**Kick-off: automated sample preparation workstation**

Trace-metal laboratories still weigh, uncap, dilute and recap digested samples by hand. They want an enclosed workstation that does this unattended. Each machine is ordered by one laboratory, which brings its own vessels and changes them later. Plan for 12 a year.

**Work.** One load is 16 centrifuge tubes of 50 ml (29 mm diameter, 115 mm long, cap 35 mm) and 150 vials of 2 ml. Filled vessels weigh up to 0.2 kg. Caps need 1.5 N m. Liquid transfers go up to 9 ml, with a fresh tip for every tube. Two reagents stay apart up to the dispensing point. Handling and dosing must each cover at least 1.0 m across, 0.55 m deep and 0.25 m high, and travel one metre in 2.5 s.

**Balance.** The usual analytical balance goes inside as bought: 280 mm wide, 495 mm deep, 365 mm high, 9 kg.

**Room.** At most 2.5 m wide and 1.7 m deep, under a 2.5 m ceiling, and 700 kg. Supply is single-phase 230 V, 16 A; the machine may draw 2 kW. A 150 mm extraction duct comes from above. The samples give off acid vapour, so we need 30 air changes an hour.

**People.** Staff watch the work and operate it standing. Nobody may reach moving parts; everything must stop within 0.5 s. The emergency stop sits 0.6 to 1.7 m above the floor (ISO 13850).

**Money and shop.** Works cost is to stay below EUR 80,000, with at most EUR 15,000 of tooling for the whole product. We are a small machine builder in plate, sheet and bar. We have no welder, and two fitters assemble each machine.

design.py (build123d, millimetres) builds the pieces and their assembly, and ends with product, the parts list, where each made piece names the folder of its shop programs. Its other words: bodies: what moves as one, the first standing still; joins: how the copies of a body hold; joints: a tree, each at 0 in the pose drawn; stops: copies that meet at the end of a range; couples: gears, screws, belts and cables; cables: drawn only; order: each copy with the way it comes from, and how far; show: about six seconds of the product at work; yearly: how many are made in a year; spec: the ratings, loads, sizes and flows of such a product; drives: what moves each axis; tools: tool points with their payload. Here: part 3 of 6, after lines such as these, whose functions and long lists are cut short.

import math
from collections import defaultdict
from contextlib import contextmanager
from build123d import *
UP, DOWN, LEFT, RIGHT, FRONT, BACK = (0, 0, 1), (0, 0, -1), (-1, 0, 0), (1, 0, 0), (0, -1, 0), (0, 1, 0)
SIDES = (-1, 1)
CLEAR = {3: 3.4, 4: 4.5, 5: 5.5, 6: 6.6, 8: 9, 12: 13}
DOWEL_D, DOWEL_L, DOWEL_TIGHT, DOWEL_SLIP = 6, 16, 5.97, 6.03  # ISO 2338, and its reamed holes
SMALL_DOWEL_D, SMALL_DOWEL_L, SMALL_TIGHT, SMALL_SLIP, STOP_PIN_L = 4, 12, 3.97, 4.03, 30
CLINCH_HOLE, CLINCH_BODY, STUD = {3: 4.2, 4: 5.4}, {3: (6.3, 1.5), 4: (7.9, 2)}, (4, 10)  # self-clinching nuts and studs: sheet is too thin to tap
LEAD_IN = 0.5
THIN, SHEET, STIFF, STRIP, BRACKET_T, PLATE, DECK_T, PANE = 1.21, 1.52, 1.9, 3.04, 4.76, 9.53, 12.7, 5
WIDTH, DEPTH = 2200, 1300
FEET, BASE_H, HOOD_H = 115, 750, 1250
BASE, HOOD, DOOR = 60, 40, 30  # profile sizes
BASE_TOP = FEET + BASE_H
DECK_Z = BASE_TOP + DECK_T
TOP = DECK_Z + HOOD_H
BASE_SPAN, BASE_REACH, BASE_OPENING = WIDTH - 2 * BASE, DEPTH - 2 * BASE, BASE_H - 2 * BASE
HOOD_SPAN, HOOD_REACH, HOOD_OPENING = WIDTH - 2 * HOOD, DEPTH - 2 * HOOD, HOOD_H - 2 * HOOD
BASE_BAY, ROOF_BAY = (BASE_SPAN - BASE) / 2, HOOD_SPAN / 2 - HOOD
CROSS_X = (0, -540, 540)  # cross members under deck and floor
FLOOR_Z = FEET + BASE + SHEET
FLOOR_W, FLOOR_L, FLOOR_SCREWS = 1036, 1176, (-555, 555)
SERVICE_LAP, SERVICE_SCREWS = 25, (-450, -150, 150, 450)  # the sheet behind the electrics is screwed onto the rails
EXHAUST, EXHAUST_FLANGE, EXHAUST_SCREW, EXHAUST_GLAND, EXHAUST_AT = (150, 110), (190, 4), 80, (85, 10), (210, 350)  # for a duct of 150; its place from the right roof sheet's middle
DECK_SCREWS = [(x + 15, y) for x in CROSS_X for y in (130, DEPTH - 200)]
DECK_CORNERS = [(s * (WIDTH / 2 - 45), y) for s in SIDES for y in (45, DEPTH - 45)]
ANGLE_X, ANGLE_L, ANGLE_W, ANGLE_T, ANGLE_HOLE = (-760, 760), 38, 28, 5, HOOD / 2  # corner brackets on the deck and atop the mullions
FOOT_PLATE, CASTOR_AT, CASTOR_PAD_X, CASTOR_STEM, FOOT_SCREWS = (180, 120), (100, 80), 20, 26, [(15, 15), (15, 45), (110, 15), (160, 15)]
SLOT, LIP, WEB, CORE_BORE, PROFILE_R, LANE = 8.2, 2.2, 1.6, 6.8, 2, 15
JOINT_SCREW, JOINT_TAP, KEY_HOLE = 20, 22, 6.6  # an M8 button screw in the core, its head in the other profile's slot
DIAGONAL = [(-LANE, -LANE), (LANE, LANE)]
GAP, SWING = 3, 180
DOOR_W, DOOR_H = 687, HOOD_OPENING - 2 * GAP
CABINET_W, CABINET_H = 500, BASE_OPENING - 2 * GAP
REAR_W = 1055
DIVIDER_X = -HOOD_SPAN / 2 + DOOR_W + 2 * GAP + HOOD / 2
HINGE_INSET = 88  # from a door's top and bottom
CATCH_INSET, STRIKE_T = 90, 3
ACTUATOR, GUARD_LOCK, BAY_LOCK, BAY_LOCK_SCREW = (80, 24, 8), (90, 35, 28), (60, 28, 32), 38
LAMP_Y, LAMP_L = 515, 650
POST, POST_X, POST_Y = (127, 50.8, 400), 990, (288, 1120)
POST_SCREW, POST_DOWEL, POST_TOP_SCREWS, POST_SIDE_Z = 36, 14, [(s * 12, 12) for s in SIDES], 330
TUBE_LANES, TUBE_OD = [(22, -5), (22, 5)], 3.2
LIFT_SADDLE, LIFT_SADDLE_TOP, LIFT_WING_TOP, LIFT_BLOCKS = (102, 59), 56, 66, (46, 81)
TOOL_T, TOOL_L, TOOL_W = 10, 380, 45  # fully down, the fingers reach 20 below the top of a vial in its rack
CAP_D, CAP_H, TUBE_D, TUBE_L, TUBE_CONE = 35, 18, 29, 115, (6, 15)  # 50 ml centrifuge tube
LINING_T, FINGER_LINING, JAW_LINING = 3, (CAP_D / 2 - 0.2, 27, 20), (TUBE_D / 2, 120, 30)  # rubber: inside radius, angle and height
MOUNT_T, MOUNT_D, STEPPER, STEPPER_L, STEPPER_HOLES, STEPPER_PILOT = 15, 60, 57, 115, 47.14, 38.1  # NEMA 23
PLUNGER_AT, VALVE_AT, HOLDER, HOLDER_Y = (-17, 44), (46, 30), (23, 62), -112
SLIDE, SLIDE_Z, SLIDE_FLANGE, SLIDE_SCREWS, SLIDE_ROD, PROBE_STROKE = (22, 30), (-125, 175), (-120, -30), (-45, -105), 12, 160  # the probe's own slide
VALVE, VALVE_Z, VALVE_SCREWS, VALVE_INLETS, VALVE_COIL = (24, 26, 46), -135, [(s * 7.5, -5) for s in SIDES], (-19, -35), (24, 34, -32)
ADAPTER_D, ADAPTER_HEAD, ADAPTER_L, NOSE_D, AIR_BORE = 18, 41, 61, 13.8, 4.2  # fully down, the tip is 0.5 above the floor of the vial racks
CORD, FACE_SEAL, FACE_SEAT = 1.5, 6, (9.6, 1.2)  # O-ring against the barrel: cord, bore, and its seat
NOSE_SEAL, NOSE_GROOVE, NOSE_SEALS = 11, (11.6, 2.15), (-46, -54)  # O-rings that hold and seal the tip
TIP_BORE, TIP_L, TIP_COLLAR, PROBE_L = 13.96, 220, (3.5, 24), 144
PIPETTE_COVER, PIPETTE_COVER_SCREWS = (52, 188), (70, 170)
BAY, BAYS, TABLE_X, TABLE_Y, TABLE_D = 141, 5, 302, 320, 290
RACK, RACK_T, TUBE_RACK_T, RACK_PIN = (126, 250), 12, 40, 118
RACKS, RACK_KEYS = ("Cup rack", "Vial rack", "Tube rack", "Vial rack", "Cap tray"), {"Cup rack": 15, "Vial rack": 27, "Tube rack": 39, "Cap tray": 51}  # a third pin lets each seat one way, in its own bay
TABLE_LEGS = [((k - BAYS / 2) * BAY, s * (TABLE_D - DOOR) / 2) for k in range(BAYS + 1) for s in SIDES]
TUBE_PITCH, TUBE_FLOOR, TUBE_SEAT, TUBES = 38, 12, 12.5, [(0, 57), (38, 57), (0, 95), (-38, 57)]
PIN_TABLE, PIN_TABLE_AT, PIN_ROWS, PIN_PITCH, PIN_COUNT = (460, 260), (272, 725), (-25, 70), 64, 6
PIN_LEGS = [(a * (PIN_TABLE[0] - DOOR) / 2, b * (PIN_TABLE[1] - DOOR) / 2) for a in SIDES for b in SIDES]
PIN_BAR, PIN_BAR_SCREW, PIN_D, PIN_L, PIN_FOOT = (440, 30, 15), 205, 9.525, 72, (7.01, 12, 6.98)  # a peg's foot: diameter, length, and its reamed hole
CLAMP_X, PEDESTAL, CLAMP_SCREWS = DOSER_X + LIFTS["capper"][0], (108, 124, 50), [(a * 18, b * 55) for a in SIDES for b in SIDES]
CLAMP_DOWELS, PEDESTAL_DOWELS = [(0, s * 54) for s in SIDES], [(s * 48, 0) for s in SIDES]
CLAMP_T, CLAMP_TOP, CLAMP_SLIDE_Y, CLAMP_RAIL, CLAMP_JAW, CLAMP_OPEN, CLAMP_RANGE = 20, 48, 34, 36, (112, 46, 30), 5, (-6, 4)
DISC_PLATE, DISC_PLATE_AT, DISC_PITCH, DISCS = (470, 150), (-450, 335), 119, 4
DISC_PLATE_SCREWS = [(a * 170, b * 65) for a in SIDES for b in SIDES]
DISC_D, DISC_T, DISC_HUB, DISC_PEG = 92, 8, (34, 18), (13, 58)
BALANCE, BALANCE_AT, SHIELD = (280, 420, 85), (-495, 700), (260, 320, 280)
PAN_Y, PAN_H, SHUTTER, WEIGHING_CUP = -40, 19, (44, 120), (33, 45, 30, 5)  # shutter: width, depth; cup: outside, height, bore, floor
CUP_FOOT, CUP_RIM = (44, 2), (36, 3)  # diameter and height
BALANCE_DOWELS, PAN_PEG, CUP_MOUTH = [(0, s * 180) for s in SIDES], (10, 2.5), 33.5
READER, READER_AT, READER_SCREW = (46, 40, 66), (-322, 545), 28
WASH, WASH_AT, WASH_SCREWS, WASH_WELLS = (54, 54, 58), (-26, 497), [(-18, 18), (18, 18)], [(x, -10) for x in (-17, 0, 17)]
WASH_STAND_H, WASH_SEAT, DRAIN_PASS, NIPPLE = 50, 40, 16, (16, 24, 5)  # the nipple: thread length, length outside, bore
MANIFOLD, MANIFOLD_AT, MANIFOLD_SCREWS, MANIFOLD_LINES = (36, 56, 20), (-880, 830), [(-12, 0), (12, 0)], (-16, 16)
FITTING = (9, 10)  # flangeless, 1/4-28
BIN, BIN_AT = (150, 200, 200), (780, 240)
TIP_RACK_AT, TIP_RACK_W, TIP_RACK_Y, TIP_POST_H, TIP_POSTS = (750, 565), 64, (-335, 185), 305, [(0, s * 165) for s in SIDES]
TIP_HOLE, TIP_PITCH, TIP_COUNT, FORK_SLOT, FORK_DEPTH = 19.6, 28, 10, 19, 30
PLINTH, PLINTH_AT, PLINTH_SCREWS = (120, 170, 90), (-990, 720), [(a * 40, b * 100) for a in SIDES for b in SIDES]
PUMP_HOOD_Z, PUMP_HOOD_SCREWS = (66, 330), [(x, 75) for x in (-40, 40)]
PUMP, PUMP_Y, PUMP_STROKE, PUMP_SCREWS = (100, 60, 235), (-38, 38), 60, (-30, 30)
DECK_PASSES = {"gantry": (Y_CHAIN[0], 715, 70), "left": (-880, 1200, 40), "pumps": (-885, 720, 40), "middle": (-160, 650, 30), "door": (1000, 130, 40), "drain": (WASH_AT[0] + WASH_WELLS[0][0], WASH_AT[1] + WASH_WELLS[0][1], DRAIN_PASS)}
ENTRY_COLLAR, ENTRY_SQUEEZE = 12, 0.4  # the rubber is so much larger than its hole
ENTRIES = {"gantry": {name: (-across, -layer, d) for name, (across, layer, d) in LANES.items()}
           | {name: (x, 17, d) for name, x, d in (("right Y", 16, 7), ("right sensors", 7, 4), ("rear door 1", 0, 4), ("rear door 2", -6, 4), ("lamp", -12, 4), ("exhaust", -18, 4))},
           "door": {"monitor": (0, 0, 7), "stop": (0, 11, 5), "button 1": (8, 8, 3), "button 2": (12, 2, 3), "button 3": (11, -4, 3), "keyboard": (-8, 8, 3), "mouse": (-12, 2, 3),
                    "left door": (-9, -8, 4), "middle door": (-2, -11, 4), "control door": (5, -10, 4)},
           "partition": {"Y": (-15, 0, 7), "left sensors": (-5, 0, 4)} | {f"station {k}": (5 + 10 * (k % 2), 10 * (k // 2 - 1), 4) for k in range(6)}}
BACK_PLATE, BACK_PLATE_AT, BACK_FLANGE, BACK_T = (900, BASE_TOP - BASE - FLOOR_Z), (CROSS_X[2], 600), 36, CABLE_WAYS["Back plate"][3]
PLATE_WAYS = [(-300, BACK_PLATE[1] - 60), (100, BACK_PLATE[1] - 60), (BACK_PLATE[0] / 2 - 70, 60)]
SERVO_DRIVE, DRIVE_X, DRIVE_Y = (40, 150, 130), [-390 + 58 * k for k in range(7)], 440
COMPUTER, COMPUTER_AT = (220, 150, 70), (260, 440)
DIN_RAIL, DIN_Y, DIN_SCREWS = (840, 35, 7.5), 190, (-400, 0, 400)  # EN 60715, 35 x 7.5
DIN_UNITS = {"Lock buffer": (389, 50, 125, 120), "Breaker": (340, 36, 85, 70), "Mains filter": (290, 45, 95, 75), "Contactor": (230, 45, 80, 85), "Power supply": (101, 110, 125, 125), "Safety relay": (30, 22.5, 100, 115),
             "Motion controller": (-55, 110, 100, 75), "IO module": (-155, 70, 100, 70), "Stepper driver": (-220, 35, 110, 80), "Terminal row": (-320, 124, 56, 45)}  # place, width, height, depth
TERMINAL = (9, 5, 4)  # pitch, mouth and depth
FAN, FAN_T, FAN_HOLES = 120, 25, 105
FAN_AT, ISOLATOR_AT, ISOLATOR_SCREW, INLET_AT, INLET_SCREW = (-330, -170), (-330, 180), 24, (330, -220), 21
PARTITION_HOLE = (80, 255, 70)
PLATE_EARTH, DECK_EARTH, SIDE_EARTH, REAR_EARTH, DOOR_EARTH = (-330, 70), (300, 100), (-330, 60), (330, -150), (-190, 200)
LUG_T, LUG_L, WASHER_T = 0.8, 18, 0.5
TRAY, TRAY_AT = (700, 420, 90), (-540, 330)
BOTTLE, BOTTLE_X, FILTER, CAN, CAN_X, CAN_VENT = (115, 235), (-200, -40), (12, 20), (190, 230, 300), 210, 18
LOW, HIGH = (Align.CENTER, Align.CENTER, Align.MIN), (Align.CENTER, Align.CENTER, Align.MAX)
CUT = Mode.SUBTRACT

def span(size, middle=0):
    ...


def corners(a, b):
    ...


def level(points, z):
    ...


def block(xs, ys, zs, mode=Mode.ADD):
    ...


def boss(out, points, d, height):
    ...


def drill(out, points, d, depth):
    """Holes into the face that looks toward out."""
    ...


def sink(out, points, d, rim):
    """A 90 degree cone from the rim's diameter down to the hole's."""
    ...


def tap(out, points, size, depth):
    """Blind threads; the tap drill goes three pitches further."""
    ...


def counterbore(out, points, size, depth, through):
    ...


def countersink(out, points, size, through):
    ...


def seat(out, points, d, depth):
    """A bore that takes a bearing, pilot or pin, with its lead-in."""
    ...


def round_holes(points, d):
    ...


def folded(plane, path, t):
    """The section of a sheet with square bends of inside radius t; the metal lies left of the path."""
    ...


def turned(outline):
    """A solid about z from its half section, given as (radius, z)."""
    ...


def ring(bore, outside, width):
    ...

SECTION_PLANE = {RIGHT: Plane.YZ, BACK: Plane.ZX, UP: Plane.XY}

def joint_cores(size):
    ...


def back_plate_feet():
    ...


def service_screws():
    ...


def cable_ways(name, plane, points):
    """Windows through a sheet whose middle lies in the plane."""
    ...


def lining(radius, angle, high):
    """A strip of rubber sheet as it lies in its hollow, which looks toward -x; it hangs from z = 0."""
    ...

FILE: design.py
def make_tip_adapter():
    r, nose = ADAPTER_D / 2, NOSE_D / 2
    with BuildPart() as adapter:
        add(turned([(0, 0), (r - LEAD_IN, 0), (r, -LEAD_IN), (r, -ADAPTER_HEAD), (nose, -ADAPTER_HEAD), (nose, 3 - ADAPTER_L), (nose - 1, -ADAPTER_L), (0, -ADAPTER_L)]))
        with Locations(*[(0, 0, z - NOSE_GROOVE[1] / 2) for z in NOSE_SEALS]):
            add(ring(NOSE_GROOVE[0], ADAPTER_D, NOSE_GROOVE[1]), mode=CUT)
        tap(UP, [(0, 0, 0)], 6, 10)
        drill(UP, [(0, 0, 0)], *FACE_SEAT)
        drill(DOWN, [(0, 0, -ADAPTER_L)], AIR_BORE, ADAPTER_L)
    return adapter.part


def make_pipette_tip():
    """Long enough to reach the bottom of a tube, and slim enough at its end for a vial's neck."""
    r, (thick, long) = TIP_BORE / 2, TIP_COLLAR
    return turned([(r, 0), (r + thick, 0), (r + thick, -long), (r + thick - 1, -long - 2), (r + 1.5, -100), (2.5, 40 - TIP_L), (1.6, -TIP_L), (0.8, -TIP_L), (1.7, 40 - TIP_L), (r + 0.5, -100), (r, -long)])


def make_probe_slide_case():
    """Its flange lies on the pipette plate's right edge."""
    (x, y), (wide, deep), edge = VALVE_AT, SLIDE, LIFT_SADDLE[1] / 2 + 1
    with BuildPart() as case:
        block(span(wide, x), span(deep, -y), SLIDE_Z)
        chamfer(case.edges().filter_by(Axis.Z).group_by(Axis.X)[-1], 2)
        block((edge, x - wide / 2), (-y - deep / 2, TOOL_T), SLIDE_FLANGE)
        block(span(SLIDE_ROD + 0.1, x), span(SLIDE_ROD + 0.1, -y), (SLIDE_Z[0], SLIDE_Z[0] + PROBE_STROKE + 61), CUT)
        drill(RIGHT, [(x - wide / 2, TOOL_T / 2, z) for z in SLIDE_SCREWS], CLEAR[4], x - wide / 2 - edge)
        boss(UP, [(x, -y, SLIDE_Z[1])], 10, 8)  # M8 socket
    return case.part


def valve_screws(y):
    return [(VALVE_AT[0] + x, y, VALVE_Z + z) for x, z in VALVE_SCREWS]


def make_probe_slide_rod():
    """A square rod, whose end is an angle: the valve lies on its tab and butts on its head."""
    (x, y), back = VALVE_AT, VALVE[1] / 2 - VALVE_AT[1]
    with BuildPart() as rod:
        block(span(SLIDE_ROD, x), span(SLIDE_ROD, -y), (VALVE_Z, SLIDE_Z[0] + PROBE_STROKE + 60))
        block(span(VALVE[0], x), (-y - SLIDE_ROD / 2, back + 6), (VALVE_Z, SLIDE_Z[0] - 2))
        block(span(VALVE[0], x), (back, back + 6), (VALVE_Z - 30, VALVE_Z))
        drill(FRONT, valve_screws(back), 3, 6)
    return rod.part


def make_dosing_valve():
    """It opens one of the two reagents' lines to the probe; they share only the probe's 0.2 ml."""
    wide, deep, high = VALVE
    with BuildPart() as valve:
        block(span(wide), span(deep), (-high, 0))
        drill(FRONT, [(x, -deep / 2, z) for x, z in VALVE_SCREWS], CLEAR[3], deep)
        drill(DOWN, [(0, 0, -high)], 6, 8)
        boss(FRONT, [(0, -deep / 2, z) for z in VALVE_INLETS], *FITTING)
    return valve.part


def make_dosing_valve_coil():
    with BuildPart() as coil:
        boss(LEFT, [(-VALVE[0] / 2, 0, VALVE_COIL[2])], *VALVE_COIL[:2])
    return coil.part


def make_dosing_probe():
    """Drawn back, it ends 126 above the tip and clears the caps; run out, it ends 34 below it."""
    return turned([(0.6, -PROBE_L), (1.2, -PROBE_L), (1.2, -12), (4.5, -12), (4.5, 0), (3, 0), (3, 7), (0.6, 7)])


def make_pipette_cover():
    half, (low, high) = LIFT_SADDLE[1] / 2 + 1 + THIN, PIPETTE_COVER
    with BuildPart() as cover:
        extrude(folded(Plane.XY.offset(low), [(-half, TOOL_T), (-half, -MOUNT_D - THIN), (half, -MOUNT_D - THIN), (half, TOOL_T)], THIN), amount=high - low, dir=UP)
        drill(RIGHT, [(half, TOOL_T / 2, z) for z in PIPETTE_COVER_SCREWS], CLEAR[3], 2 * half)
    return cover.part


# ---------------------------------------------------------------- deck stations


def bay_places():
    return [(k - (BAYS - 1) / 2) * BAY for k in range(BAYS)]


def rack_pins():
    return [pin for x, name in zip(bay_places(), RACKS) for pin in ((x, -RACK_PIN), (x, RACK_PIN), (x + RACK_KEYS[name], -RACK_PIN))]


def make_rack_table():
    with BuildPart() as table:
        with BuildSketch():
            RectangleRounded(BAYS * BAY + DOOR, TABLE_D, 3)
            round_holes(rack_pins(), DOWEL_TIGHT)
        extrude(amount=PLATE)
        countersink(UP, level(TABLE_LEGS, PLATE), 6, PLATE)
    return table.part


def rack(name, thick, floor, pitches, counts, pocket, seat_d=None):
    """It lifts off its pins; the holes at the rear and for the key leave room for growth."""
    with BuildPart() as piece:
        with BuildSketch():
            RectangleRounded(*RACK, 4)
            round_holes([(0, -RACK_PIN)], DOWEL_D + 0.2)
            round_holes([(0, RACK_PIN), (RACK_KEYS[name], -RACK_PIN)], CLEAR[DOWEL_D])
            if seat_d:
                with GridLocations(*pitches, *counts):
                    Circle(seat_d / 2, mode=CUT)
        extrude(amount=thick)
        with BuildSketch(Plane.XY.offset(floor)):
            with GridLocations(*pitches, *counts):
                pocket()
        extrude(amount=thick - floor, mode=CUT)
    return piece.part


def make_cup_rack():
    return rack("Cup rack", RACK_T, 3, (30, 36), (4, 6), lambda: RectangleRounded(26, 32, 5))


def make_vial_rack():
    return rack("Vial rack", RACK_T, 3, (15, 18), (8, 12), lambda: Circle(6.1))  # 2 ml vials


def make_tube_rack():
    return rack("Tube rack", TUBE_RACK_T, TUBE_FLOOR, (TUBE_PITCH, TUBE_PITCH), (3, 6), lambda: Circle(TUBE_D / 2 + 0.25), TUBE_SEAT)


def make_cap_tray():
    """The capper parks caps here."""
    return rack("Cap tray", RACK_T, 4, (40, 42), (3, 5), lambda: Circle(CAP_D / 2 + 0.5))


def make_tube():
    r, (tip, cone) = TUBE_D / 2, TUBE_CONE
    return turned([(0, 0), (tip / 2, 0), (r, cone), (r, TUBE_L), (r - 1, TUBE_L), (r - 1, cone + 0.4), (tip / 2 - 0.4, 1), (0, 1)])


def make_tube_cap():
    """z = 0 is where it seals on the tube."""
    with BuildPart() as cap:
        add(turned([(0, 0), (TUBE_D / 2, 0), (TUBE_D / 2, 2 - CAP_H), (CAP_D / 2, 2 - CAP_H), (CAP_D / 2, 1), (CAP_D / 2 - 1, 2), (0, 2)]))
    return cap.part


def pin_bar_screws():
    return [(s * PIN_BAR_SCREW, y) for y in PIN_ROWS for s in SIDES]


def peg_places():
    return [(k - (PIN_COUNT - 1) / 2) * PIN_PITCH for k in range(PIN_COUNT)]


def make_peg_table():
    with BuildPart() as table:
        with BuildSketch():
            RectangleRounded(*PIN_TABLE, 3)
            round_holes(pin_bar_screws(), 5)
        extrude(amount=PLATE)
        countersink(UP, level(PIN_LEGS, PLATE), 6, PLATE)
    return table.part


def make_peg_bar():
    long, wide, high = PIN_BAR
    with BuildPart() as bar:
        block(span(long), span(wide), (0, high))
        seat(UP, [(x, 0, high) for x in peg_places()], PIN_FOOT[2], high)
        counterbore(UP, [(s * PIN_BAR_SCREW, 0, high) for s in SIDES], 5, 6, high)
    return bar.part


def make_peg():
    """Takes a rinsed tube, upturned by hand, while it drains."""
    r, foot = PIN_D / 2, PIN_FOOT[0] / 2
    return turned([(0, -PIN_FOOT[1]), (foot - LEAD_IN, -PIN_FOOT[1]), (foot, LEAD_IN - PIN_FOOT[1]), (foot, 0), (r, 0), (r, PIN_L - 12), (r - 2, PIN_L), (0, PIN_L)])


def make_clamp_pedestal():
    with BuildPart() as pedestal:
        with BuildSketch():
            RectangleRounded(*PEDESTAL[:2], 3)
            RectangleRounded(PEDESTAL[0] - 24, PEDESTAL[1] - 32, 12, mode=CUT)
            round_holes(CLAMP_SCREWS, CLEAR[6])
        extrude(amount=PEDESTAL[2])
        seat(UP, level(CLAMP_DOWELS, PEDESTAL[2]), DOWEL_TIGHT, DOWEL_L / 2)
        for place, d in zip(level(PEDESTAL_DOWELS, 0), (DOWEL_TIGHT, SMALL_TIGHT)):  # a dowel and a diamond pin
            seat(DOWN, [place], d, DOWEL_L / 2)
    return pedestal.part


def clamp_rail(play):
    """The T rails on the clamp's body, or with play their grooves."""
    with BuildSketch(Plane.XZ, mode=Mode.PRIVATE) as section:
        with Locations(*[(s * CLAMP_RAIL, CLAMP_T) for s in SIDES]):
            Rectangle(8 + 2 * play, 8, align=(Align.CENTER, Align.MIN))
            with Locations((0, 6)):
                Rectangle(12 + 2 * play, 4 + 2 * play)
    return section.sketch


def make_clamp_body():
    with BuildPart() as body:
        block(span(PEDESTAL[0] - 4), span(PEDESTAL[1]), (0, CLAMP_T))
        extrude(clamp_rail(0), amount=PEDESTAL[1] / 2, both=True)
        counterbore(UP, level(CLAMP_SCREWS, CLAMP_T), 6, CLAMP_T - 10, CLAMP_T)
        seat(DOWN, level(CLAMP_DOWELS, 0), DOWEL_SLIP, DOWEL_L / 2 + 1)
    return body.part


def make_clamp_slide():
    ys = span(26, CLAMP_SLIDE_Y)
    with BuildPart() as slide:
        block(span(2 * CLAMP_RAIL + 32), ys, (CLAMP_T + 0.5, CLAMP_TOP))
        block(span(2 * CLAMP_RAIL - 32), ys, (CLAMP_T, CLAMP_T + 16), CUT)
        block((0.1, 6), (-15, ys[1]), (CLAMP_T + 2, CLAMP_T + 8))  # rack
        block((0.1, 6), ys, (CLAMP_T + 2, CLAMP_TOP))
        extrude(clamp_rail(0.05), amount=PEDESTAL[1] / 2, both=True, mode=CUT)
        drill(UP, [(s * CLAMP_RAIL, CLAMP_SLIDE_Y, CLAMP_TOP) for s in SIDES], 4, 10)
    return slide.part


def make_clamp_jaw():
    wide, deep, high = CLAMP_JAW
    with BuildPart() as jaw:
        with BuildSketch():
            with Locations((0, CLAMP_OPEN + 4 + deep / 2)):
                RectangleRounded(wide, deep, 3)
            round_holes([(0, CLAMP_OPEN)], TUBE_D + 2 * LINING_T)
        extrude(amount=high)
        counterbore(UP, [(s * CLAMP_RAIL, CLAMP_SLIDE_Y, high) for s in SIDES], 4, high - 22, high)
    return jaw.part


def make_jaw_lining():
    return lining(*JAW_LINING)


def disc_places():
    return [((k - (DISCS - 1) / 2) * DISC_PITCH, 0) for k in range(DISCS)]


def make_holder_plate():
    with BuildPart() as plate:
        with BuildSketch():
            RectangleRounded(*DISC_PLATE, 4)
        extrude(amount=DECK_T)
        counterbore(UP, level(DISC_PLATE_SCREWS, DECK_T), 6, 6.5, DECK_T)
        counterbore(DOWN, level(disc_places(), 0), 6, 6.5, DECK_T)
    return plate.part


def make_holder_disc():
    r, (hub, hub_h), (peg, peg_h) = DISC_D / 2, DISC_HUB, DISC_PEG
    with BuildPart() as disc:
        add(turned([(0, 0), (r, 0), (r, DISC_T - 2), (r - 2, DISC_T), (hub / 2, DISC_T), (hub / 2, hub_h - 3), (hub / 2 - 3, hub_h), (peg / 2, hub_h), (peg / 2, peg_h - 2), (peg / 2 - 2, peg_h), (0, peg_h)]))
        tap(DOWN, [(0, 0, 0)], 6, 12)
    return disc.part


def shield_box(grow=0):
    return span(SHIELD[0] + 2 * grow), span(SHIELD[1] + 2 * grow, PAN_Y)


def shutter_way():
    top = BALANCE[2] + SHIELD[2]
    block((0, SHIELD[0] / 2), span(SHUTTER[0], PAN_Y), (top - SHUTTER[1], top), CUT)


def make_balance_base():
    wide, deep, high = BALANCE
    with BuildPart() as base:
        with BuildSketch(Plane.YZ):
            Polygon((-deep / 2 - 75, 0), (deep / 2, 0), (deep / 2, high), (-deep / 2, high), (-deep / 2, 62), (-deep / 2 - 75, 22), align=None)
        extrude(amount=wide / 2, both=True)
        fillet(base.edges().filter_by(Axis.Z).group_by(Axis.Y)[0], 18)
        block(span(SHIELD[0]), (shield_box()[1][1], deep / 2), (high, high + SHIELD[2]))  # the tower with the weighing cell
        seat(DOWN, level(BALANCE_DOWELS, 0), DOWEL_D + 0.2, DOWEL_L / 2 + 1)
    return base.part


def make_balance_display():
    with BuildPart() as display:
        with BuildSketch(Plane((0, -BALANCE[1] / 2 - 37.5, 42), x_dir=RIGHT, z_dir=(0, -40, 75))):
            RectangleRounded(BALANCE[0] - 60, 66, 4)
        extrude(amount=1.5)
    return display.part


def make_balance_frame():
    (xs, ys), (inner_x, inner_y), low, high = shield_box(), shield_box(-14), BALANCE[2], BALANCE[2] + SHIELD[2]
    with BuildPart() as frame:
        block(xs, ys, (low, high))
        block(inner_x, ys, (low + 10, high - 14), CUT)
        block(xs, inner_y, (low + 10, high - 14), CUT)
        block(inner_x, inner_y, (low, high), CUT)
        shutter_way()
    return frame.part


def make_balance_glass():
    low, high = BALANCE[2], BALANCE[2] + SHIELD[2] - 2
    with BuildPart() as glass:
        block(*shield_box(-14), (low, high))
        block(*shield_box(-17), (low, high - 3), CUT)
        block(span(120), span(150, PAN_Y), (high - 3, high), CUT)  # the gripper comes in here
        shutter_way()
    return glass.part


def make_balance_pan():
    r, top = PAN_PEG[0] / 2, PAN_H + PAN_PEG[1]
    return turned([(0, 0), (55, 0), (55, 8), (10, 8), (10, 14), (45, 16), (45, PAN_H), (r, PAN_H), (r, top), (0, top)])


def make_weighing_cup():
    """Keeps a pointed tube upright; the pan's peg centres it. Thin, as the balance takes only 20 g more than the heaviest vessel."""
    outside, high, bore, floor = WEIGHING_CUP
    with BuildPart() as cup:
        boss(UP, [(0, 0, 0)], outside, high)
        boss(UP, [(0, 0, 0)], *CUP_FOOT)
        boss(UP, [(0, 0, high - CUP_RIM[1])], *CUP_RIM)
        drill(UP, [(0, 0, high)], bore, high - floor)
        sink(UP, [(0, 0, high)], bore, CUP_MOUTH)
        drill(DOWN, [(0, 0, 0)], PAN_PEG[0] + 0.2, PAN_PEG[1] + 0.5)
    return cup.part


def make_code_reader():
    """It looks up and to the right, at a tube in the front clamp or in a gripper."""
    wide, deep, high = READER
    with BuildPart() as reader:
        block(span(wide), span(deep), (0, high))
        chamfer(reader.edges().filter_by(Axis.Y).group_by(Axis.Z)[-1].sort_by(Axis.X)[-1], 20)
        drill((1, 0, 1), [(wide / 2 - 10, 0, high - 10)], 22, 2)  # window
        block(span(20), span(2 * READER_SCREW + 12), (0, 3))
        drill(UP, [(0, s * READER_SCREW, 3) for s in SIDES], CLEAR[4], 3)
    return reader.part


def make_wash_stand():
    """Raises the wash block over the racks; the drain hose passes through it."""
    with BuildPart() as stand:
        with BuildSketch():
            RectangleRounded(*WASH[:2], 3)
            round_holes(WASH_SCREWS, CLEAR[6])
            round_holes(WASH_WELLS[:1], DRAIN_PASS)
        extrude(amount=WASH_STAND_H)
    return stand.part


def make_wash_block():
    """The probe stands in one of two wells and flushes itself, inside and out; they overflow into the drain."""
    high = WASH[2]
    with BuildPart() as wash:
        with BuildSketch():
            RectangleRounded(*WASH[:2], 3)
        extrude(amount=high)
        with BuildSketch(Plane.XY.offset(high)):
            with Locations(WASH_WELLS[1]):
                RectangleRounded(WASH[0] - 5, 20, 6.5)
        extrude(amount=-8, mode=CUT)
        drill(UP, level(WASH_WELLS[:1], high), 10, high - NIPPLE[0] - 2)
        drill(UP, level(WASH_WELLS[:1], high), 8, high)
        drill(UP, level(WASH_WELLS[1:], high), 12.5, high - 10)
        counterbore(UP, level(WASH_SCREWS, high), 6, high - WASH_SEAT, high)
    return wash.part


def make_hose_nipple():
    """z = 0 is the face of its sealing washer."""
    thread, length, bore = NIPPLE
    with BuildPart() as nipple:
        add(turned([(0, thread), (4, thread), (4, 0), (6, 0), (6, -1), (3.3, -1), (3.3, -14), (4, -14), (3.3, -19), (4, -19), (3.2, -length), (0, -length)]))
        with BuildSketch(Plane.XY.offset(-1)):
            RegularPolygon(6, 6, major_radius=False)
        extrude(amount=-6)
        drill(UP, [(0, 0, thread)], bore, thread + length)
    return nipple.part


def make_manifold():
    """Each pump's line comes in from above and leaves to the right, on its own; their relief valves, at the left, spill through the front port to the waste can."""
    wide, deep, high = MANIFOLD
    with BuildPart() as manifold:
        block(span(wide), span(deep), (0, high))
        boss(UP, [(0, y, high) for y in MANIFOLD_LINES], *FITTING)
        boss(RIGHT, [(wide / 2, y, high / 2) for y in MANIFOLD_LINES], *FITTING)
        boss(FRONT, [(0, -deep / 2, high / 2)], *FITTING)
        boss(LEFT, [(-wide / 2, y, high / 2) for y in MANIFOLD_LINES], 14, 16)
        drill(UP, level(MANIFOLD_SCREWS, high), CLEAR[4], high)
    return manifold.part


def tip_places():
    return [(s * TIP_PITCH / 2, (k - (TIP_COUNT - 1) / 2) * TIP_PITCH) for k in range(TIP_COUNT) for s in SIDES]


def make_tip_rack():
    """The adapter's head runs into the fork, and the lift rises: the tip's collar stays behind, and the tip drops into the bin."""
    front, rear = TIP_RACK_Y
    with BuildPart() as plate:
        with BuildSketch() as outline:
            with Locations((0, (front + rear) / 2)):
                RectangleRounded(TIP_RACK_W, rear - front, 4)
            with Locations((0, front)):
                SlotCenterToCenter(2 * FORK_DEPTH, FORK_SLOT, rotation=90, mode=CUT)
            chamfer(outline.vertices().sort_by_distance((0, front))[:2], 4)
            round_holes(tip_places(), TIP_HOLE)
        extrude(amount=PLATE)
        countersink(UP, level(TIP_POSTS, PLATE), 8, PLATE)
    return plate.part


def open_box(wide, deep, high, wall):
    with BuildPart() as box:
        with BuildSketch():
            RectangleRounded(wide, deep, 15)
        extrude(amount=high)
        with BuildSketch(Plane.XY.offset(wall)):
            RectangleRounded(wide - 2 * wall, deep - 2 * wall, 15 - wall)
        extrude(amount=high, mode=CUT)
    return box.part


def make_waste_bin():
    return open_box(*BIN, 2)


def pump_screws():
    return [(x, y) for y in PUMP_Y for x in PUMP_SCREWS]

def make_pump_plinth():
    wide, deep, high = PLINTH
    foot = PLINTH_SCREWS[-1][1] + 12
    with BuildPart() as plinth:
        extrude(folded(Plane.YZ, [(foot, STIFF), (deep / 2, STIFF), (deep / 2, high), (-deep / 2, high), (-deep / 2, STIFF), (-foot, STIFF)], STIFF), amount=wide / 2, both=True)
        drill(UP, level(PLINTH_SCREWS, STIFF), CLEAR[5], STIFF)
        drill(UP, level(pump_screws(), high), CLEAR[4], STIFF)
        drill(BACK, [(x, deep / 2, z) for x, z in PUMP_HOOD_SCREWS], CLINCH_HOLE[4], deep)
    return plinth.part


def make_pump_hood():
    """Open toward the deck's middle, where the syringes are changed."""
    half, deep, (low, high) = PLINTH[1] / 2 + THIN, PLINTH[0] / 2, PUMP_HOOD_Z
    with BuildPart() as hood:
        extrude(folded(Plane.XY.offset(low), [(deep, half), (-deep - 2 * THIN, half), (-deep - 2 * THIN, -half), (deep, -half)], THIN), amount=high - low, dir=UP)
        drill(BACK, [(x, half, z) for x, z in PUMP_HOOD_SCREWS], CLEAR[4], 2 * half)
    return hood.part


SYRINGE_X, SYRINGE_Z = PUMP[0] / 2 + 18, (110, 195)


def make_pump_case():
    deep, wide, high = PUMP
    with BuildPart() as case:
        block(span(deep), span(wide), (0, high))
        block((deep / 2 - 4, deep / 2), span(10.1), (24, 108), CUT)  # the arm's guide
        block((deep / 2 - 14, deep / 2 - 4), span(24.1), (14, 118), CUT)
        boss(RIGHT, [(deep / 2, 0, SYRINGE_Z[1] + 18)], 30, 4)
        block((deep / 2 + 4, SYRINGE_X + 18), span(36), (SYRINGE_Z[1], SYRINGE_Z[1] + 36))  # three-port valve
        drill(DOWN, [(x, 0, 0) for x in PUMP_SCREWS], 4, 8)
    return case.part


def make_pump_syringe():
    with BuildPart() as syringe:
        boss(UP, [(SYRINGE_X, 0, SYRINGE_Z[0])], 16, SYRINGE_Z[1] - SYRINGE_Z[0])
        drill(DOWN, [(SYRINGE_X, 0, SYRINGE_Z[0])], 10.3, SYRINGE_Z[1] - SYRINGE_Z[0] - 5)  # 5 ml in 60 mm
    return syringe.part


def make_pump_arm():
    with BuildPart() as arm:
        block((PUMP[0] / 2 - 13.95, PUMP[0] / 2 - 4.05), span(24), (80, 112))
        block((PUMP[0] / 2 - 5, SYRINGE_X + 8), span(10), (90, 102))
        boss(UP, [(SYRINGE_X, 0, 102)], 10.2, 85)
    return arm.part


# ---------------------------------------------------------------- in the base; on the back plate x is to the right, y up, z toward the doors


def drive_tabs():
    return [(x, DRIVE_Y + s * (SERVO_DRIVE[1] / 2 + 7)) for x in DRIVE_X for s in SIDES]


def computer_tabs():
    return [(COMPUTER_AT[0] + x, COMPUTER_AT[1] + y) for x, y in corners(COMPUTER[0] / 2 + 8, COMPUTER[1] / 2 - 20)]


def back_plate_nuts():
    return drive_tabs() + computer_tabs() + [(x, DIN_Y) for x in DIN_SCREWS]


def back_plate_hangers():
    return [(s * LANE, BACK_PLATE[1] - BACK_T, 22) for s in SIDES]


def make_back_plate():
    wide, high = BACK_PLATE
    with BuildPart() as plate:
        extrude(folded(Plane.YZ, [(0, BACK_FLANGE), (0, -BACK_T), (high, -BACK_T), (high, BACK_FLANGE)], BACK_T), amount=wide / 2, both=True)
        drill(UP, level(back_plate_nuts(), 0), CLINCH_HOLE[4], BACK_T)
        drill(UP, [(*PLATE_EARTH, 0)], STUD[0], BACK_T)
        drill(BACK, [(x, BACK_T, 22) for x, _ in back_plate_feet()], CLEAR[4], BACK_T)
        drill(FRONT, back_plate_hangers(), CLEAR[5], BACK_T)
        cable_ways("Back plate", Plane.XY.offset(-BACK_T / 2), PLATE_WAYS)
    return plate.part


def make_servo_drive():
    wide, high, deep = SERVO_DRIVE
    with BuildPart() as drive:
        block(span(wide), span(high), (0, deep))
        block(span(wide), span(high + 28), (0, 3))
        drill(UP, [(0, s * (high / 2 + 7), 3) for s in SIDES], CLEAR[4], 3)
        for y, long in ((50, 30), (5, 36), (-45, 40)):
            block(span(14, -6), span(long, y), (deep, deep + 10))  # plugs: motor and encoder, bus and safe stop, mains
        for z in range(20, deep - 30, 14):
            block((wide / 2 - 6, wide / 2), span(high), span(7, z), CUT)  # cooling ribs
    return drive.part


def make_computer():
    wide, high, deep = COMPUTER
    with BuildPart() as computer:
        block(span(wide), span(high), (0, deep))
        block(span(wide + 32), span(high - 20), (0, 2))
        drill(UP, level(corners(wide / 2 + 8, high / 2 - 20), 2), CLEAR[4], 2)
        with Locations((0, 0, deep)):
            with GridLocations(14, 0, 14, 1):
                Box(8, high, 24, mode=CUT)  # cooling ribs
    return computer.part


def din_section(play):
    wide, high = DIN_RAIL[1] / 2 + play, DIN_RAIL[2]
    half = [(13.5 + play, 0), (13.5 + play, high - 1 - play), (wide, high - 1 - play), (wide, high)]
    with BuildSketch(Plane.YZ, mode=Mode.PRIVATE) as section:
        Polygon(*half, *[(-y, z) for y, z in half[::-1]], align=None)
    return section.sketch


def make_din_rail():
    with BuildPart() as rail:
        extrude(din_section(0), amount=DIN_RAIL[0] / 2, both=True)
        block(span(DIN_RAIL[0]), span(25), (1, DIN_RAIL[2]), CUT)
        drill(UP, [(x, 0, 1) for x in DIN_SCREWS], CLEAR[4], 1)
    return rail.part


def terminal_places(name):
    count = int(DIN_UNITS[name][1] // TERMINAL[0])
    return [(k - (count - 1) / 2) * TERMINAL[0] for k in range(count)]


def make_din_unit(name):
    """A rail-mounted unit: its spring foot grips the rail's lips, and its terminals lie on the two shoulders."""
    _, wide, high, deep = DIN_UNITS[name]
    with BuildPart() as unit:
        block(span(wide), span(high), (2, 0.7 * deep))
        block(span(wide), span(0.55 * high), (2, deep))
        extrude(din_section(0), amount=wide / 2, both=True, mode=CUT)
        drill(UP, [(x, s * 0.39 * high, 0.7 * deep) for x in terminal_places(name) for s in SIDES], *TERMINAL[1:])
    return unit.part


def make_fan():
    with BuildPart() as fan:
        with BuildSketch():
            RectangleRounded(FAN, FAN, 6)
            Circle(FAN / 2 - 3, mode=CUT)
            Circle(22)
            round_holes(corners(FAN_HOLES / 2, FAN_HOLES / 2), 4)
        extrude(amount=-FAN_T)
        with Locations((0, 0, -FAN_T + 1.5)):
            with PolarLocations(0, 2, angular_range=180):
                Box(FAN - 4, 5, 3)
        with Locations((0, 0, -11)):
            with PolarLocations(37, 7):
                Box(34, 24, 1.5, rotation=(35, 0, 0))
    return fan.part


def make_isolator():
    with BuildPart() as isolator:
        block(span(48), span(62), (-60, 0))
        boss(UP, [(0, 0, 0)], 8, THIN + 3)
        drill(UP, [(0, s * ISOLATOR_SCREW, 0) for s in SIDES], 4, 13)
    return isolator.part


def make_isolator_handle():
    with BuildPart() as handle:
        with BuildSketch():
            RectangleRounded(64, 64, 5)
            round_holes([(0, s * ISOLATOR_SCREW) for s in SIDES], CLEAR[4])
        extrude(amount=4)
        boss(UP, [(0, 0, 4)], 36, 10)
        block(span(48), span(10), (14, 30))
        drill(DOWN, [(0, 0, 0)], 8, 4)
    return handle.part


def make_mains_inlet():
    """z = 0 is the sheet's inner face."""
    with BuildPart() as inlet:
        block(span(2 * INLET_SCREW + 11), span(32), (-6, 0))
        with BuildSketch(Plane.XY.offset(THIN + 1)):
            RectangleRounded(32.4, 24.4, 2)
        extrude(amount=-30)
        block(span(28), span(20), (-18, THIN + 1), CUT)
        drill(UP, [(s * INLET_SCREW, 0, 0) for s in SIDES], CLEAR[3], 6)
    return inlet.part


def make_grommet(hole, wall):
    r, t, lip = hole / 2, wall / 2, max(1.5, min(3, hole / 10))
    return turned([(r - lip, -t - 1.5), (r + lip, -t - 1.5), (r + lip, -t), (r, -t), (r, t), (r + lip, t), (r + lip, t + 1.5), (r - lip, t + 1.5)])


def make_cable_entry(name, hole, wall):
    """A rubber plug that seals on each cable; its collar stands above a spill."""
    r, t, lip = (hole + ENTRY_SQUEEZE) / 2, wall / 2, 3
    with BuildPart() as entry:
        add(turned([(0, -t - 1.5), (r + lip, -t - 1.5), (r + lip, -t), (r, -t), (r, t), (r + lip, t), (r, t + ENTRY_COLLAR), (0, t + ENTRY_COLLAR)]))
        for x, y, d in ENTRIES[name].values():
            with Locations((x, y)):
                Hole(d / 2)
    return entry.part


def make_earth_lug():
    with BuildPart() as lug:
        Cylinder(4, LUG_T, align=LOW)
        block((0, LUG_L), span(4), (0, LUG_T))
        boss(LEFT, [(LUG_L, 0, 2.8)], 5, 10)
        drill(UP, [(0, 0, LUG_T)], 4.3, LUG_T)
    return lug.part


def make_toothed_washer():
    return ring(4.3, 8, WASHER_T)


def make_spill_tray():
    return open_box(*TRAY, 3)


def make_bottle():
    r, high = BOTTLE[0] / 2, BOTTLE[1]
    return turned([(0, 0), (r - 5, 0), (r, 5), (r, high - 70), (24, high - 28), (27, high - 26), (27, high), (7, high), (7, high - 3), (20, high - 3), (20, high - 29), (r - 2, high - 71), (r - 2, 6), (r - 6, 2), (0, 2)])


def make_inlet_filter():
    r, high = FILTER[0] / 2, FILTER[1]
    return turned([(0, 0), (r, 0), (r, high - 6), (1.5, high - 5), (1.5, high), (0, high)])


def make_waste_can():
    wide, deep, high = CAN
    with BuildPart() as can:
        add(open_box(wide, deep, high - 2, 2))
        with BuildSketch(Plane.XY.offset(high - 2)):
            RectangleRounded(wide, deep, 15)
        extrude(amount=2)
        boss(UP, [(0, 60, high)], 60, 30)
        drill(UP, [(0, 60, high + 30)], 14, 32)
        drill(UP, [(CAN_VENT, 60, high + 30)], TUBE_OD, 32)  # grips the relief valves' tube
    return can.part


# ---------------------------------------------------------------- layout: where each copy sits, what it moves with, and when it goes in

PLACES, BODIES = defaultdict(list), defaultdict(list, frame=[])
JOINS, JOINTS, STOPS, COUPLES, DRIVES, TOOLS, ORDER = [], [], [], [], [], [], []
BENCHES, GROUPS = [ORDER], []


def plain(vector):
    return [round(value, 3) + 0 for value in vector]


class Site:
    """A local frame on one of the bodies."""

    def __init__(self, body, location):
        self.body, self.location = body, location

    def at(self, origin=(0, 0, 0), z=UP, x=None, body=None):
        x = x or (BACK if z[0] else RIGHT)
        return Site(body or self.body, self.location * Plane(origin, x, z).location)

    def on(self, body):
        return Site(body, self.location)

    def point(self, point=(0, 0, 0)):
        return plain((self.location * Pos(*point)).position)

    def way(self, direction):
        return plain((self.location * Pos(*direction)).position - self.location.position)

    def place(self, piece):
        PLACES[piece].append(self.location)
        BODIES[self.body].append(f"{piece}-{len(PLACES[piece])}")
        return BODIES[self.body][-1]

    def step(self, copies, way=UP, travel=150):
        BENCHES[-1].append({"put": list(copies), "from": self.way(way), "travel": travel})
        return copies

    def put(self, piece, way=UP, travel=150):
        return self.step([self.place(piece)], way, travel)[0]

    def unit(self, pieces, way=UP, travel=150):
        """The parts of one bought unit."""
        return self.step([self.place(piece) for piece in pieces], way, travel)

    def several(self, piece, points, z=UP, way=None, travel=150):
        return self.step([self.at(point, z).place(piece) for point in points], way or z, travel)

    def screws(self, kind, points, out=UP, travel=None):
        """points: where the heads bear."""
        head, size = kind.split()
        return self.several(f"{head} screw {size}", points, out, travel=travel or int(size.split("x")[1]) + 10)

    @contextmanager
    def group(self, name, way=UP, travel=150):
        """What is put together aside, and then goes in as one."""
        GROUPS.append(name)
        name = f"{name} {GROUPS.count(name)}"
        BENCHES.append([])
        yield
        steps = BENCHES.pop()
        BENCHES[-1].append({"group": name, "steps": steps})
        self.step([f"@{name}"], way, travel)


def join(kind, copies, other):
    JOINS.extend([copy, other, kind] for copy in copies)


def last(piece):
    return f"{piece}-{len(PLACES[piece])}"


def clinch(site, sheet, size, points, out=DOWN):
    join("press", site.several(f"Clinch nut M{size}", points, out, travel=10), last(sheet))


def locating_pins(site, piece, places, out):
    """A dowel sets the place and a diamond pin the direction; its lands look across the line between them, so the distance of the mating holes may stray."""
    near, far = map(Vector, places)
    across = tuple((far - near).cross(Vector(out)).normalized())
    pins = [site.at(near - Vector(out) * DOWEL_L / 2, out).place("Dowel"), site.at(far, out, across).place("Diamond pin")]
    join("press", site.step(pins, out, 20), last(piece))


def laid_round(site, strip):
    """The strip is cut from the roll and pushed onto the edge, side by side"""
    BENCHES[-1].append({"put": [site.place(strip)], "in_place": "wound"})


def joint(name, kind, site, axis, **more):
    JOINTS.append({"name": name, "type": kind, "on": site.body, "moves": name, "at": site.point(), "axis": site.way(axis), **more})
    return site.on(name)


def driven(name, fixed, moving, rated, peak, speed, **more):
    DRIVES.append({"joint": name, "by": [fixed, moving], "rated": rated, "peak": peak, "speed": speed, **more})


WORLD = Site("frame", Location())


# ---------------------------------------------------------------- frames


def slot_nuts(site, along, length, nuts):
    """nuts: (piece, point on the profile's face, that face's normal); each slides in from the nearer end."""
    reach = lambda nut: Vector(nut[1]).dot(Vector(along))
    for piece, point, out in sorted(nuts, key=lambda nut: abs(reach(nut) - length / 2)):
        far = reach((piece, point)) > length / 2
        travel = length - reach((piece, point)) if far else reach((piece, point))
        site.step([site.at(point, out, along).place(piece)], Vector(along) * (1 if far else -1), travel + 40)


def member(site, piece, size, along, length, way, travel, nuts=(), joined=True):
    """A profile with its slot nuts, and the screws in its ends whose heads slide into the slots of its neighbours."""
    if not nuts and not joined:
        return site.put(piece, way, travel)
    with site.group(piece.lower(), way, travel):
        copy = site.put(piece)
        slot_nuts(site, along, length, nuts)
        for end, out in ((-LIP, -Vector(along)), (length + LIP, Vector(along))) if joined else ():
            site.screws(f"Button M8x{JOINT_SCREW}", [SECTION_PLANE[along].from_local_coords((a, b, end)) for a, b in joint_cores(size)], tuple(out))
    return copy


def glazed(site, piece, opening, way, travel, fittings=None):
    """A panel in its gasket; the site's z is square to it."""
    with site.group(piece.lower(), way, travel):
        copy = site.put(piece)
        laid_round(site, f"{opening} gasket")
        if fittings:
            fittings(site)
    return copy


def corner_bracket(site, foot_screw):
    site.put("Corner bracket", UP, 60)
    site.screws("Button M8x12", [(0, ANGLE_T, ANGLE_HOLE)], BACK)
    site.screws(foot_screw, [(0, ANGLE_HOLE, ANGLE_T)], travel=80)


def by_way_of(steps, *moves):
    """Adds the further moves by which these steps' pieces get out of the frame."""
    for step in steps:
        step["path"] = [plain(Vector(step.pop("from")) * step.pop("travel")), *map(plain, moves)]


def over_the_rail(side, step):
    by_way_of([step], side.way((0, 0, 3 * HOOD)), side.way((0, -6 * HOOD, 0)))


def hinge_heights(high, count=2):
    return [HINGE_INSET + k * (high - 2 * HINGE_INSET) / (count - 1) for k in range(count)]


def hinge_nuts(size, low, high, x, side=-1, count=2):
    return [("Twin nut", (x, side * size / 2, low + GAP + z), (0, side, 0)) for z in hinge_heights(high, count)]


# Each door: its hinged edge, the side that this is on (seen from outside), width and height
FRONT_DOORS = {"left door": (GAP - HOOD_SPAN / 2, -1, DOOR_W, DOOR_H), "middle door": (DIVIDER_X + HOOD / 2 + GAP, -1, DOOR_W, DOOR_H), "control door": (HOOD_SPAN / 2 - GAP, 1, DOOR_W, DOOR_H)}
REAR_DOORS = {f"rear door {k}": (s * (HOOD_SPAN / 2 - GAP), s, REAR_W, DOOR_H) for k, s in enumerate(SIDES, 1)}
CABINET_DOORS = {f"cabinet door {k}": (s * (BASE + BASE_BAY) / 2 + hand * (BASE_BAY / 2 - GAP), hand, CABINET_W, CABINET_H) for k, (s, hand) in enumerate(corners(1, 1), 1)}
BAY_DOORS = [name for name, (edge, *_) in CABINET_DOORS.items() if edge > 0]  # before the electrics
REAR = WORLD.at((0, DEPTH, 0), x=LEFT)


def catch_places(doors):
    return [edge - hand * (wide - CATCH_INSET) for edge, hand, wide, _ in doors.values()]


PANEL = WORLD.at((*BACK_PLATE_AT, FLOOR_Z), FRONT)
SIDE_SHEET = WORLD.at((WIDTH / 2 - BASE / 2 + LANE, DEPTH / 2, FEET + BASE_H / 2), RIGHT)
REAR_SHEET = WORLD.at(((BASE + BASE_BAY) / 2, DEPTH + THIN / 2, FEET + BASE_H / 2), BACK, LEFT)
PARTITION = WORLD.at((-LANE, DEPTH / 2, FEET + BASE_H / 2), RIGHT)
EARTH_POINTS = {}


def earth_stud(site, piece, sheet):
    join("press", [site.at((0, 0, -sheet)).put("Earth stud", DOWN, 20)], last(piece))


def earth_point(name, site, piece=None, sheet=None):
    """One toothed washer bites through the coat, the other locks; on a piece of sheet the lug sits on a stud, elsewhere under a screw."""
    EARTH_POINTS[name], top = site, 2 * WASHER_T + LUG_T
    if sheet:
        earth_stud(site, piece or name, sheet)
    site.put("Toothed washer", UP, 20)
    site.at((0, 0, WASHER_T)).put("Earth lug", UP, 20)
    site.at((0, 0, WASHER_T + LUG_T)).put("Toothed washer", UP, 20)
    if sheet:
        site.at((0, 0, top)).put("Nut M4", UP, 20)
    else:
        site.screws("Button M4x8", [(0, 0, top)])


def cable_entry(site, name, wall):
    join("press", [site.put(f"{name.title()} cable entry", UP, 30)], last(wall))


def fan(site):
    """The side's fan blows in, the rear's out."""
    site.at((*FAN_AT, -THIN / 2)).put("Fan", DOWN)
    site.at((*FAN_AT, THIN / 2)).screws("Button M4x10", level(corners(FAN_HOLES / 2, FAN_HOLES / 2), 0))


def side_fittings(site):
    fan(site)
    site.at((*ISOLATOR_AT, -THIN / 2)).put("Isolator", DOWN)
    site.at((*ISOLATOR_AT, THIN / 2)).put("Isolator handle")
    site.at((*ISOLATOR_AT, THIN / 2)).screws("Button M4x16", [(0, s * ISOLATOR_SCREW, 4) for s in SIDES])
    earth_point("Right side sheet", site.at((*SIDE_EARTH, -THIN / 2), DOWN, FRONT), sheet=THIN)


def service_panel():
    """It goes on last, when the cables behind the back plate are laid."""
    site = REAR_SHEET
    with site.group("service panel", UP, 100):
        site.put("Right rear sheet")
        fan(site)
        site.at((*INLET_AT, -THIN / 2)).put("Mains inlet", DOWN)
        site.at((*INLET_AT, THIN / 2)).screws("Button M3x10", [(s * INLET_SCREW, 0, 0) for s in SIDES])
        site.at((*INLET_AT, -THIN / 2)).several("Nut M3", [(s * INLET_SCREW, 0, -6) for s in SIDES], DOWN, travel=40)
        earth_point("Right rear sheet", site.at((*REAR_EARTH, -THIN / 2), DOWN, LEFT), sheet=THIN)
    site.screws("Button M5x8", level(service_screws(), THIN / 2))


def electrics():
    with PANEL.group("electrics", BACK, 800):
        PANEL.put("Back plate")
        clinch(PANEL, "Back plate", 4, level(back_plate_nuts(), -BACK_T))
        earth_point("Back plate", PANEL.at((*PLATE_EARTH, 0)), sheet=BACK_T)
        for point in level(PLATE_WAYS, -BACK_T / 2):
            laid_round(PANEL.at(point), "Back plate edging")
        rail = PANEL.at((0, DIN_Y, 0)).put("Mounting rail")
        PANEL.screws("Button M4x6", [(x, DIN_Y, 1) for x in DIN_SCREWS])
        for name, (x, *_) in sorted(DIN_UNITS.items(), key=lambda item: item[1][0]):
            places = span(DIN_UNITS[name][1] + 1, x - 23) if name == "Contactor" else [x]
            for place in places:
                join("clamp", [PANEL.at((place, DIN_Y, 0)).put(name, RIGHT, BACK_PLATE[0] / 2 - place + 80)], rail)
        PANEL.several("Servo drive", [(x, DRIVE_Y, 0) for x in DRIVE_X])
        PANEL.screws("Button M4x8", level(drive_tabs(), 3))
        PANEL.at((*COMPUTER_AT, 0)).put("Computer")
        PANEL.screws("Button M4x8", level(computer_tabs(), 2))
    PANEL.screws("Button M4x8", [(x, BACK_T, 22) for x, _ in back_plate_feet()], BACK)


def base():
    half, low, high, middle = BASE / 2, FEET + BASE / 2, BASE_TOP - BASE / 2, FEET + BASE_H / 2
    corner = WIDTH / 2 - half

    def rail(y, z, nuts, way):
        under = [(piece, (BASE_SPAN / 2 + x, v, -half), DOWN) for piece, x, v in nuts]
        behind = [("Slot nut M5", ((BASE_SPAN + BASE + BASE_BAY) / 2 + x, half, math.copysign(LANE, middle - z)), BACK) for x in SERVICE_SCREWS if y > half]
        return member(WORLD.at((-BASE_SPAN / 2, y, z)), "Base rail", BASE, RIGHT, BASE_SPAN, way, WIDTH, under + behind)

    def cross_member(x, z, way, travel, nuts=()):
        member(WORLD.at((x, BASE, z)), "Base cross member", BASE, BACK, BASE_REACH, way, travel, [(piece, (v, y - BASE, s * half), (0, 0, s)) for piece, v, y, s in nuts])

    def foot_nuts(v):
        return [("Slot nut M8", s * (WIDTH / 2 - x), v) for s in SIDES for x, _ in FOOT_SCREWS[2:]]

    rail(half, low, foot_nuts(-LANE), UP)
    for x in CROSS_X:
        cross_member(x, low, LEFT if x < 0 else RIGHT, WIDTH / 2 + BASE - abs(x), [("Slot nut M5", LANE, DEPTH / 2 + y, 1) for y in FLOOR_SCREWS if x])
    rail(DEPTH - half, low, foot_nuts(LANE), RIGHT)
    for y, inward in ((half, 1), (DEPTH - half, -1)):
        site = WORLD.at((0, y, FEET + BASE))
        with site.group("mullion", LEFT, WIDTH / 2 + BASE):
            site.put("Base mullion")
            slot_nuts(site, UP, BASE_OPENING, [nut for s in SIDES for nut in hinge_nuts(BASE, 0, CABINET_H, s * LANE) if y == half] + [("Slot nut M8", (LANE, inward * half, BASE_OPENING - ANGLE_HOLE), (0, inward, 0))])
            site.screws(f"Button M8x{JOINT_SCREW}", level(DIAGONAL, -LIP), DOWN)
    for s in SIDES:
        member(WORLD.at((s * corner, half, FEET)), "Base post", BASE, UP, BASE_H, UP, 100, hinge_nuts(BASE, BASE, CABINET_H, -s * LANE), False)
        WORLD.at((s * corner, DEPTH - half, FEET)).put("Base post", UP, 100)
        cross_member(s * corner, low, UP, BASE_H)
    for x in CROSS_X[1:]:
        floor = WORLD.at((x, DEPTH / 2, FEET + BASE))
        if x == BACK_PLATE_AT[0]:
            with floor.group("floor", UP, BASE_H):
                floor.put("Floor sheet")
                clinch(floor, "Floor sheet", 4, level(back_plate_feet(), 0))
        else:
            floor.put("Floor sheet", UP, BASE_H)
        WORLD.screws("Button M5x8", [(x + LANE, DEPTH / 2 + y, FLOOR_Z) for y in FLOOR_SCREWS])
    glazed(WORLD.at((-corner - LANE, DEPTH / 2, middle), RIGHT), "Left side sheet", "Side", BACK, BASE_H)
    glazed(SIDE_SHEET, "Right side sheet", "Side", BACK, BASE_H, side_fittings)
    glazed(WORLD.at((-(BASE + BASE_BAY) / 2, DEPTH - half + LANE, middle), BACK, LEFT), "Left rear sheet", "Rear", BACK, BASE_H)
    glazed(PARTITION, "Partition", "Partition", BACK, BASE_H, lambda site: cable_entry(site.at((*PARTITION_HOLE[:2], 0)), "partition", "Partition"))
    electrics()
    tray = WORLD.at((*TRAY_AT, FLOOR_Z))
    join("rests", [tray.put("Spill tray", UP, BASE_H)], "Floor sheet-1")
    join("rests", tray.several("Bottle", [(x, 0, 3) for x in BOTTLE_X], travel=BASE_H) + [tray.at((CAN_X, 0, 3)).put("Waste can", UP, BASE_H)], "Spill tray-1")
    JOINS.extend([copy, f"Bottle-{k}", "rests"] for k, copy in enumerate(tray.several("Inlet filter", [(x, 0, 5) for x in BOTTLE_X], travel=BASE_H), 1))
    with WORLD.group("upper ring", UP, 100):
        catches = dict(zip(CABINET_DOORS, catch_places(CABINET_DOORS)))
        rail(half, high, [("Twin nut", x, LANE) for name, x in catches.items() if name not in BAY_DOORS] + [("Slot nut M5", catches[name] + s * BAY_LOCK_SCREW, LANE) for name in BAY_DOORS for s in SIDES], UP)
        for x in CROSS_X:
            hangers = [("Slot nut M5", v, BACK_PLATE_AT[1] - w, -1) for v, _, w in back_plate_hangers() if x == BACK_PLATE_AT[0]]
            hangers += [("Slot nut M8", LANE, y, -1) for y in span(BASE_REACH - 2 * ANGLE_HOLE, DEPTH / 2) if x == 0]
            cross_member(x, high, LEFT if x < 0 else RIGHT, WIDTH / 2 + BASE - abs(x), [("Slot nut M8", a - x, y, 1) for a, y in DECK_SCREWS if a - x == LANE] + hangers)
        rail(DEPTH - half, high, [], RIGHT)
    for s in SIDES:
        cross_member(s * corner, high, UP, 100)
    for y, x in ((BASE, LEFT), (DEPTH - BASE, RIGHT)):
        corner_bracket(WORLD.at((LANE, y, BASE_TOP - BASE), DOWN, x), "Button M8x12")
        by_way_of(ORDER[-3:], (0, 0, -BASE), (BASE - LANE, 0, 0), (0, -DEPTH, 0))
    PANEL.screws("Button M5x10", back_plate_hangers(), FRONT)
    for a, b in corners(1, 1):
        x, y = a * WIDTH / 2, (b + 1) * DEPTH / 2
        under = [(x - a * u, y - b * v, FEET - PLATE) for u, v in FOOT_SCREWS + [CASTOR_AT]]
        castor = WORLD.at((*under[4][:2], 0), x=(a, 0, 0))
        pad = castor.at((CASTOR_PAD_X, 0, 0))
        with WORLD.group("castor", DOWN, 40):
            WORLD.at((x, y, FEET - PLATE * (a == b)), (0, 0, a * b), (-a, 0, 0)).put("Castor plate")
            castor.step([castor.place("Castor body"), castor.place("Castor wheel"), pad.place("Castor pad"), pad.place("Castor thumbwheel")], DOWN, 40)
            castor.at((0, 0, FEET)).put("Castor nut", UP, 30)
        WORLD.screws("Cap M8x30", under[:2], DOWN)
        WORLD.screws("Cap M8x16", under[2:4], DOWN)


def on_deck(at):
    return WORLD.at((*at, DECK_Z))


def deck():
    with WORLD.group("deck"):
        WORLD.at((0, 0, BASE_TOP)).put("Deck")
        for name, (x, y, d) in DECK_PASSES.items():
            site = WORLD.at((x, y, BASE_TOP + DECK_T / 2))
            if name in ENTRIES:
                cable_entry(site, name, "Deck")
            elif name != "drain":
                site.put(f"Deck grommet {d}", UP, 30)
        earth_point("Deck", WORLD.at((*DECK_EARTH, BASE_TOP), DOWN, BACK))
        locating_pins(on_deck(BALANCE_AT), "Deck", BALANCE_DOWELS, UP)
        on_deck(TIP_RACK_AT).several("Tip rack post", level(TIP_POSTS, 0), travel=30)
        on_deck(TIP_RACK_AT).screws("Cap M8x30", level(TIP_POSTS, -DECK_T), DOWN)
        for site in [WORLD.at((s * POST_X, y, DECK_Z)) for s in SIDES for y in POST_Y]:
            with site.group("gantry post", UP, 30):
                post = site.put("Gantry post")
                join("press", site.several("Dowel", [(s * POST_DOWEL, 0, -DOWEL_L / 2) for s in SIDES], way=DOWN, travel=20), post)
            site.screws("Cap M8x30", [(s * POST_SCREW, 0, -DECK_T) for s in SIDES], DOWN)
    WORLD.screws("Flat M8x20", level(DECK_SCREWS, DECK_Z))
    WORLD.screws("Flat M8x25", level(DECK_CORNERS, DECK_Z))


LAMP = WORLD.at((0, LAMP_Y, TOP - HOOD))
ROOFS = {s: WORLD.at((s * (HOOD + ROOF_BAY / 2), DEPTH / 2, TOP - HOOD / 2)) for s in SIDES}
EXHAUST_FAN = ROOFS[1].at((*EXHAUST_AT, STIFF / 2))


def exhaust(_):
    screws = corners(EXHAUST_SCREW, EXHAUST_SCREW)
    clinch(EXHAUST_FAN, "Exhaust roof sheet", 4, level(screws, -STIFF))
    EXHAUST_FAN.put("Exhaust fan", UP, 40)
    EXHAUST_FAN.screws("Button M4x10", level(screws, EXHAUST_FLANGE[1]))
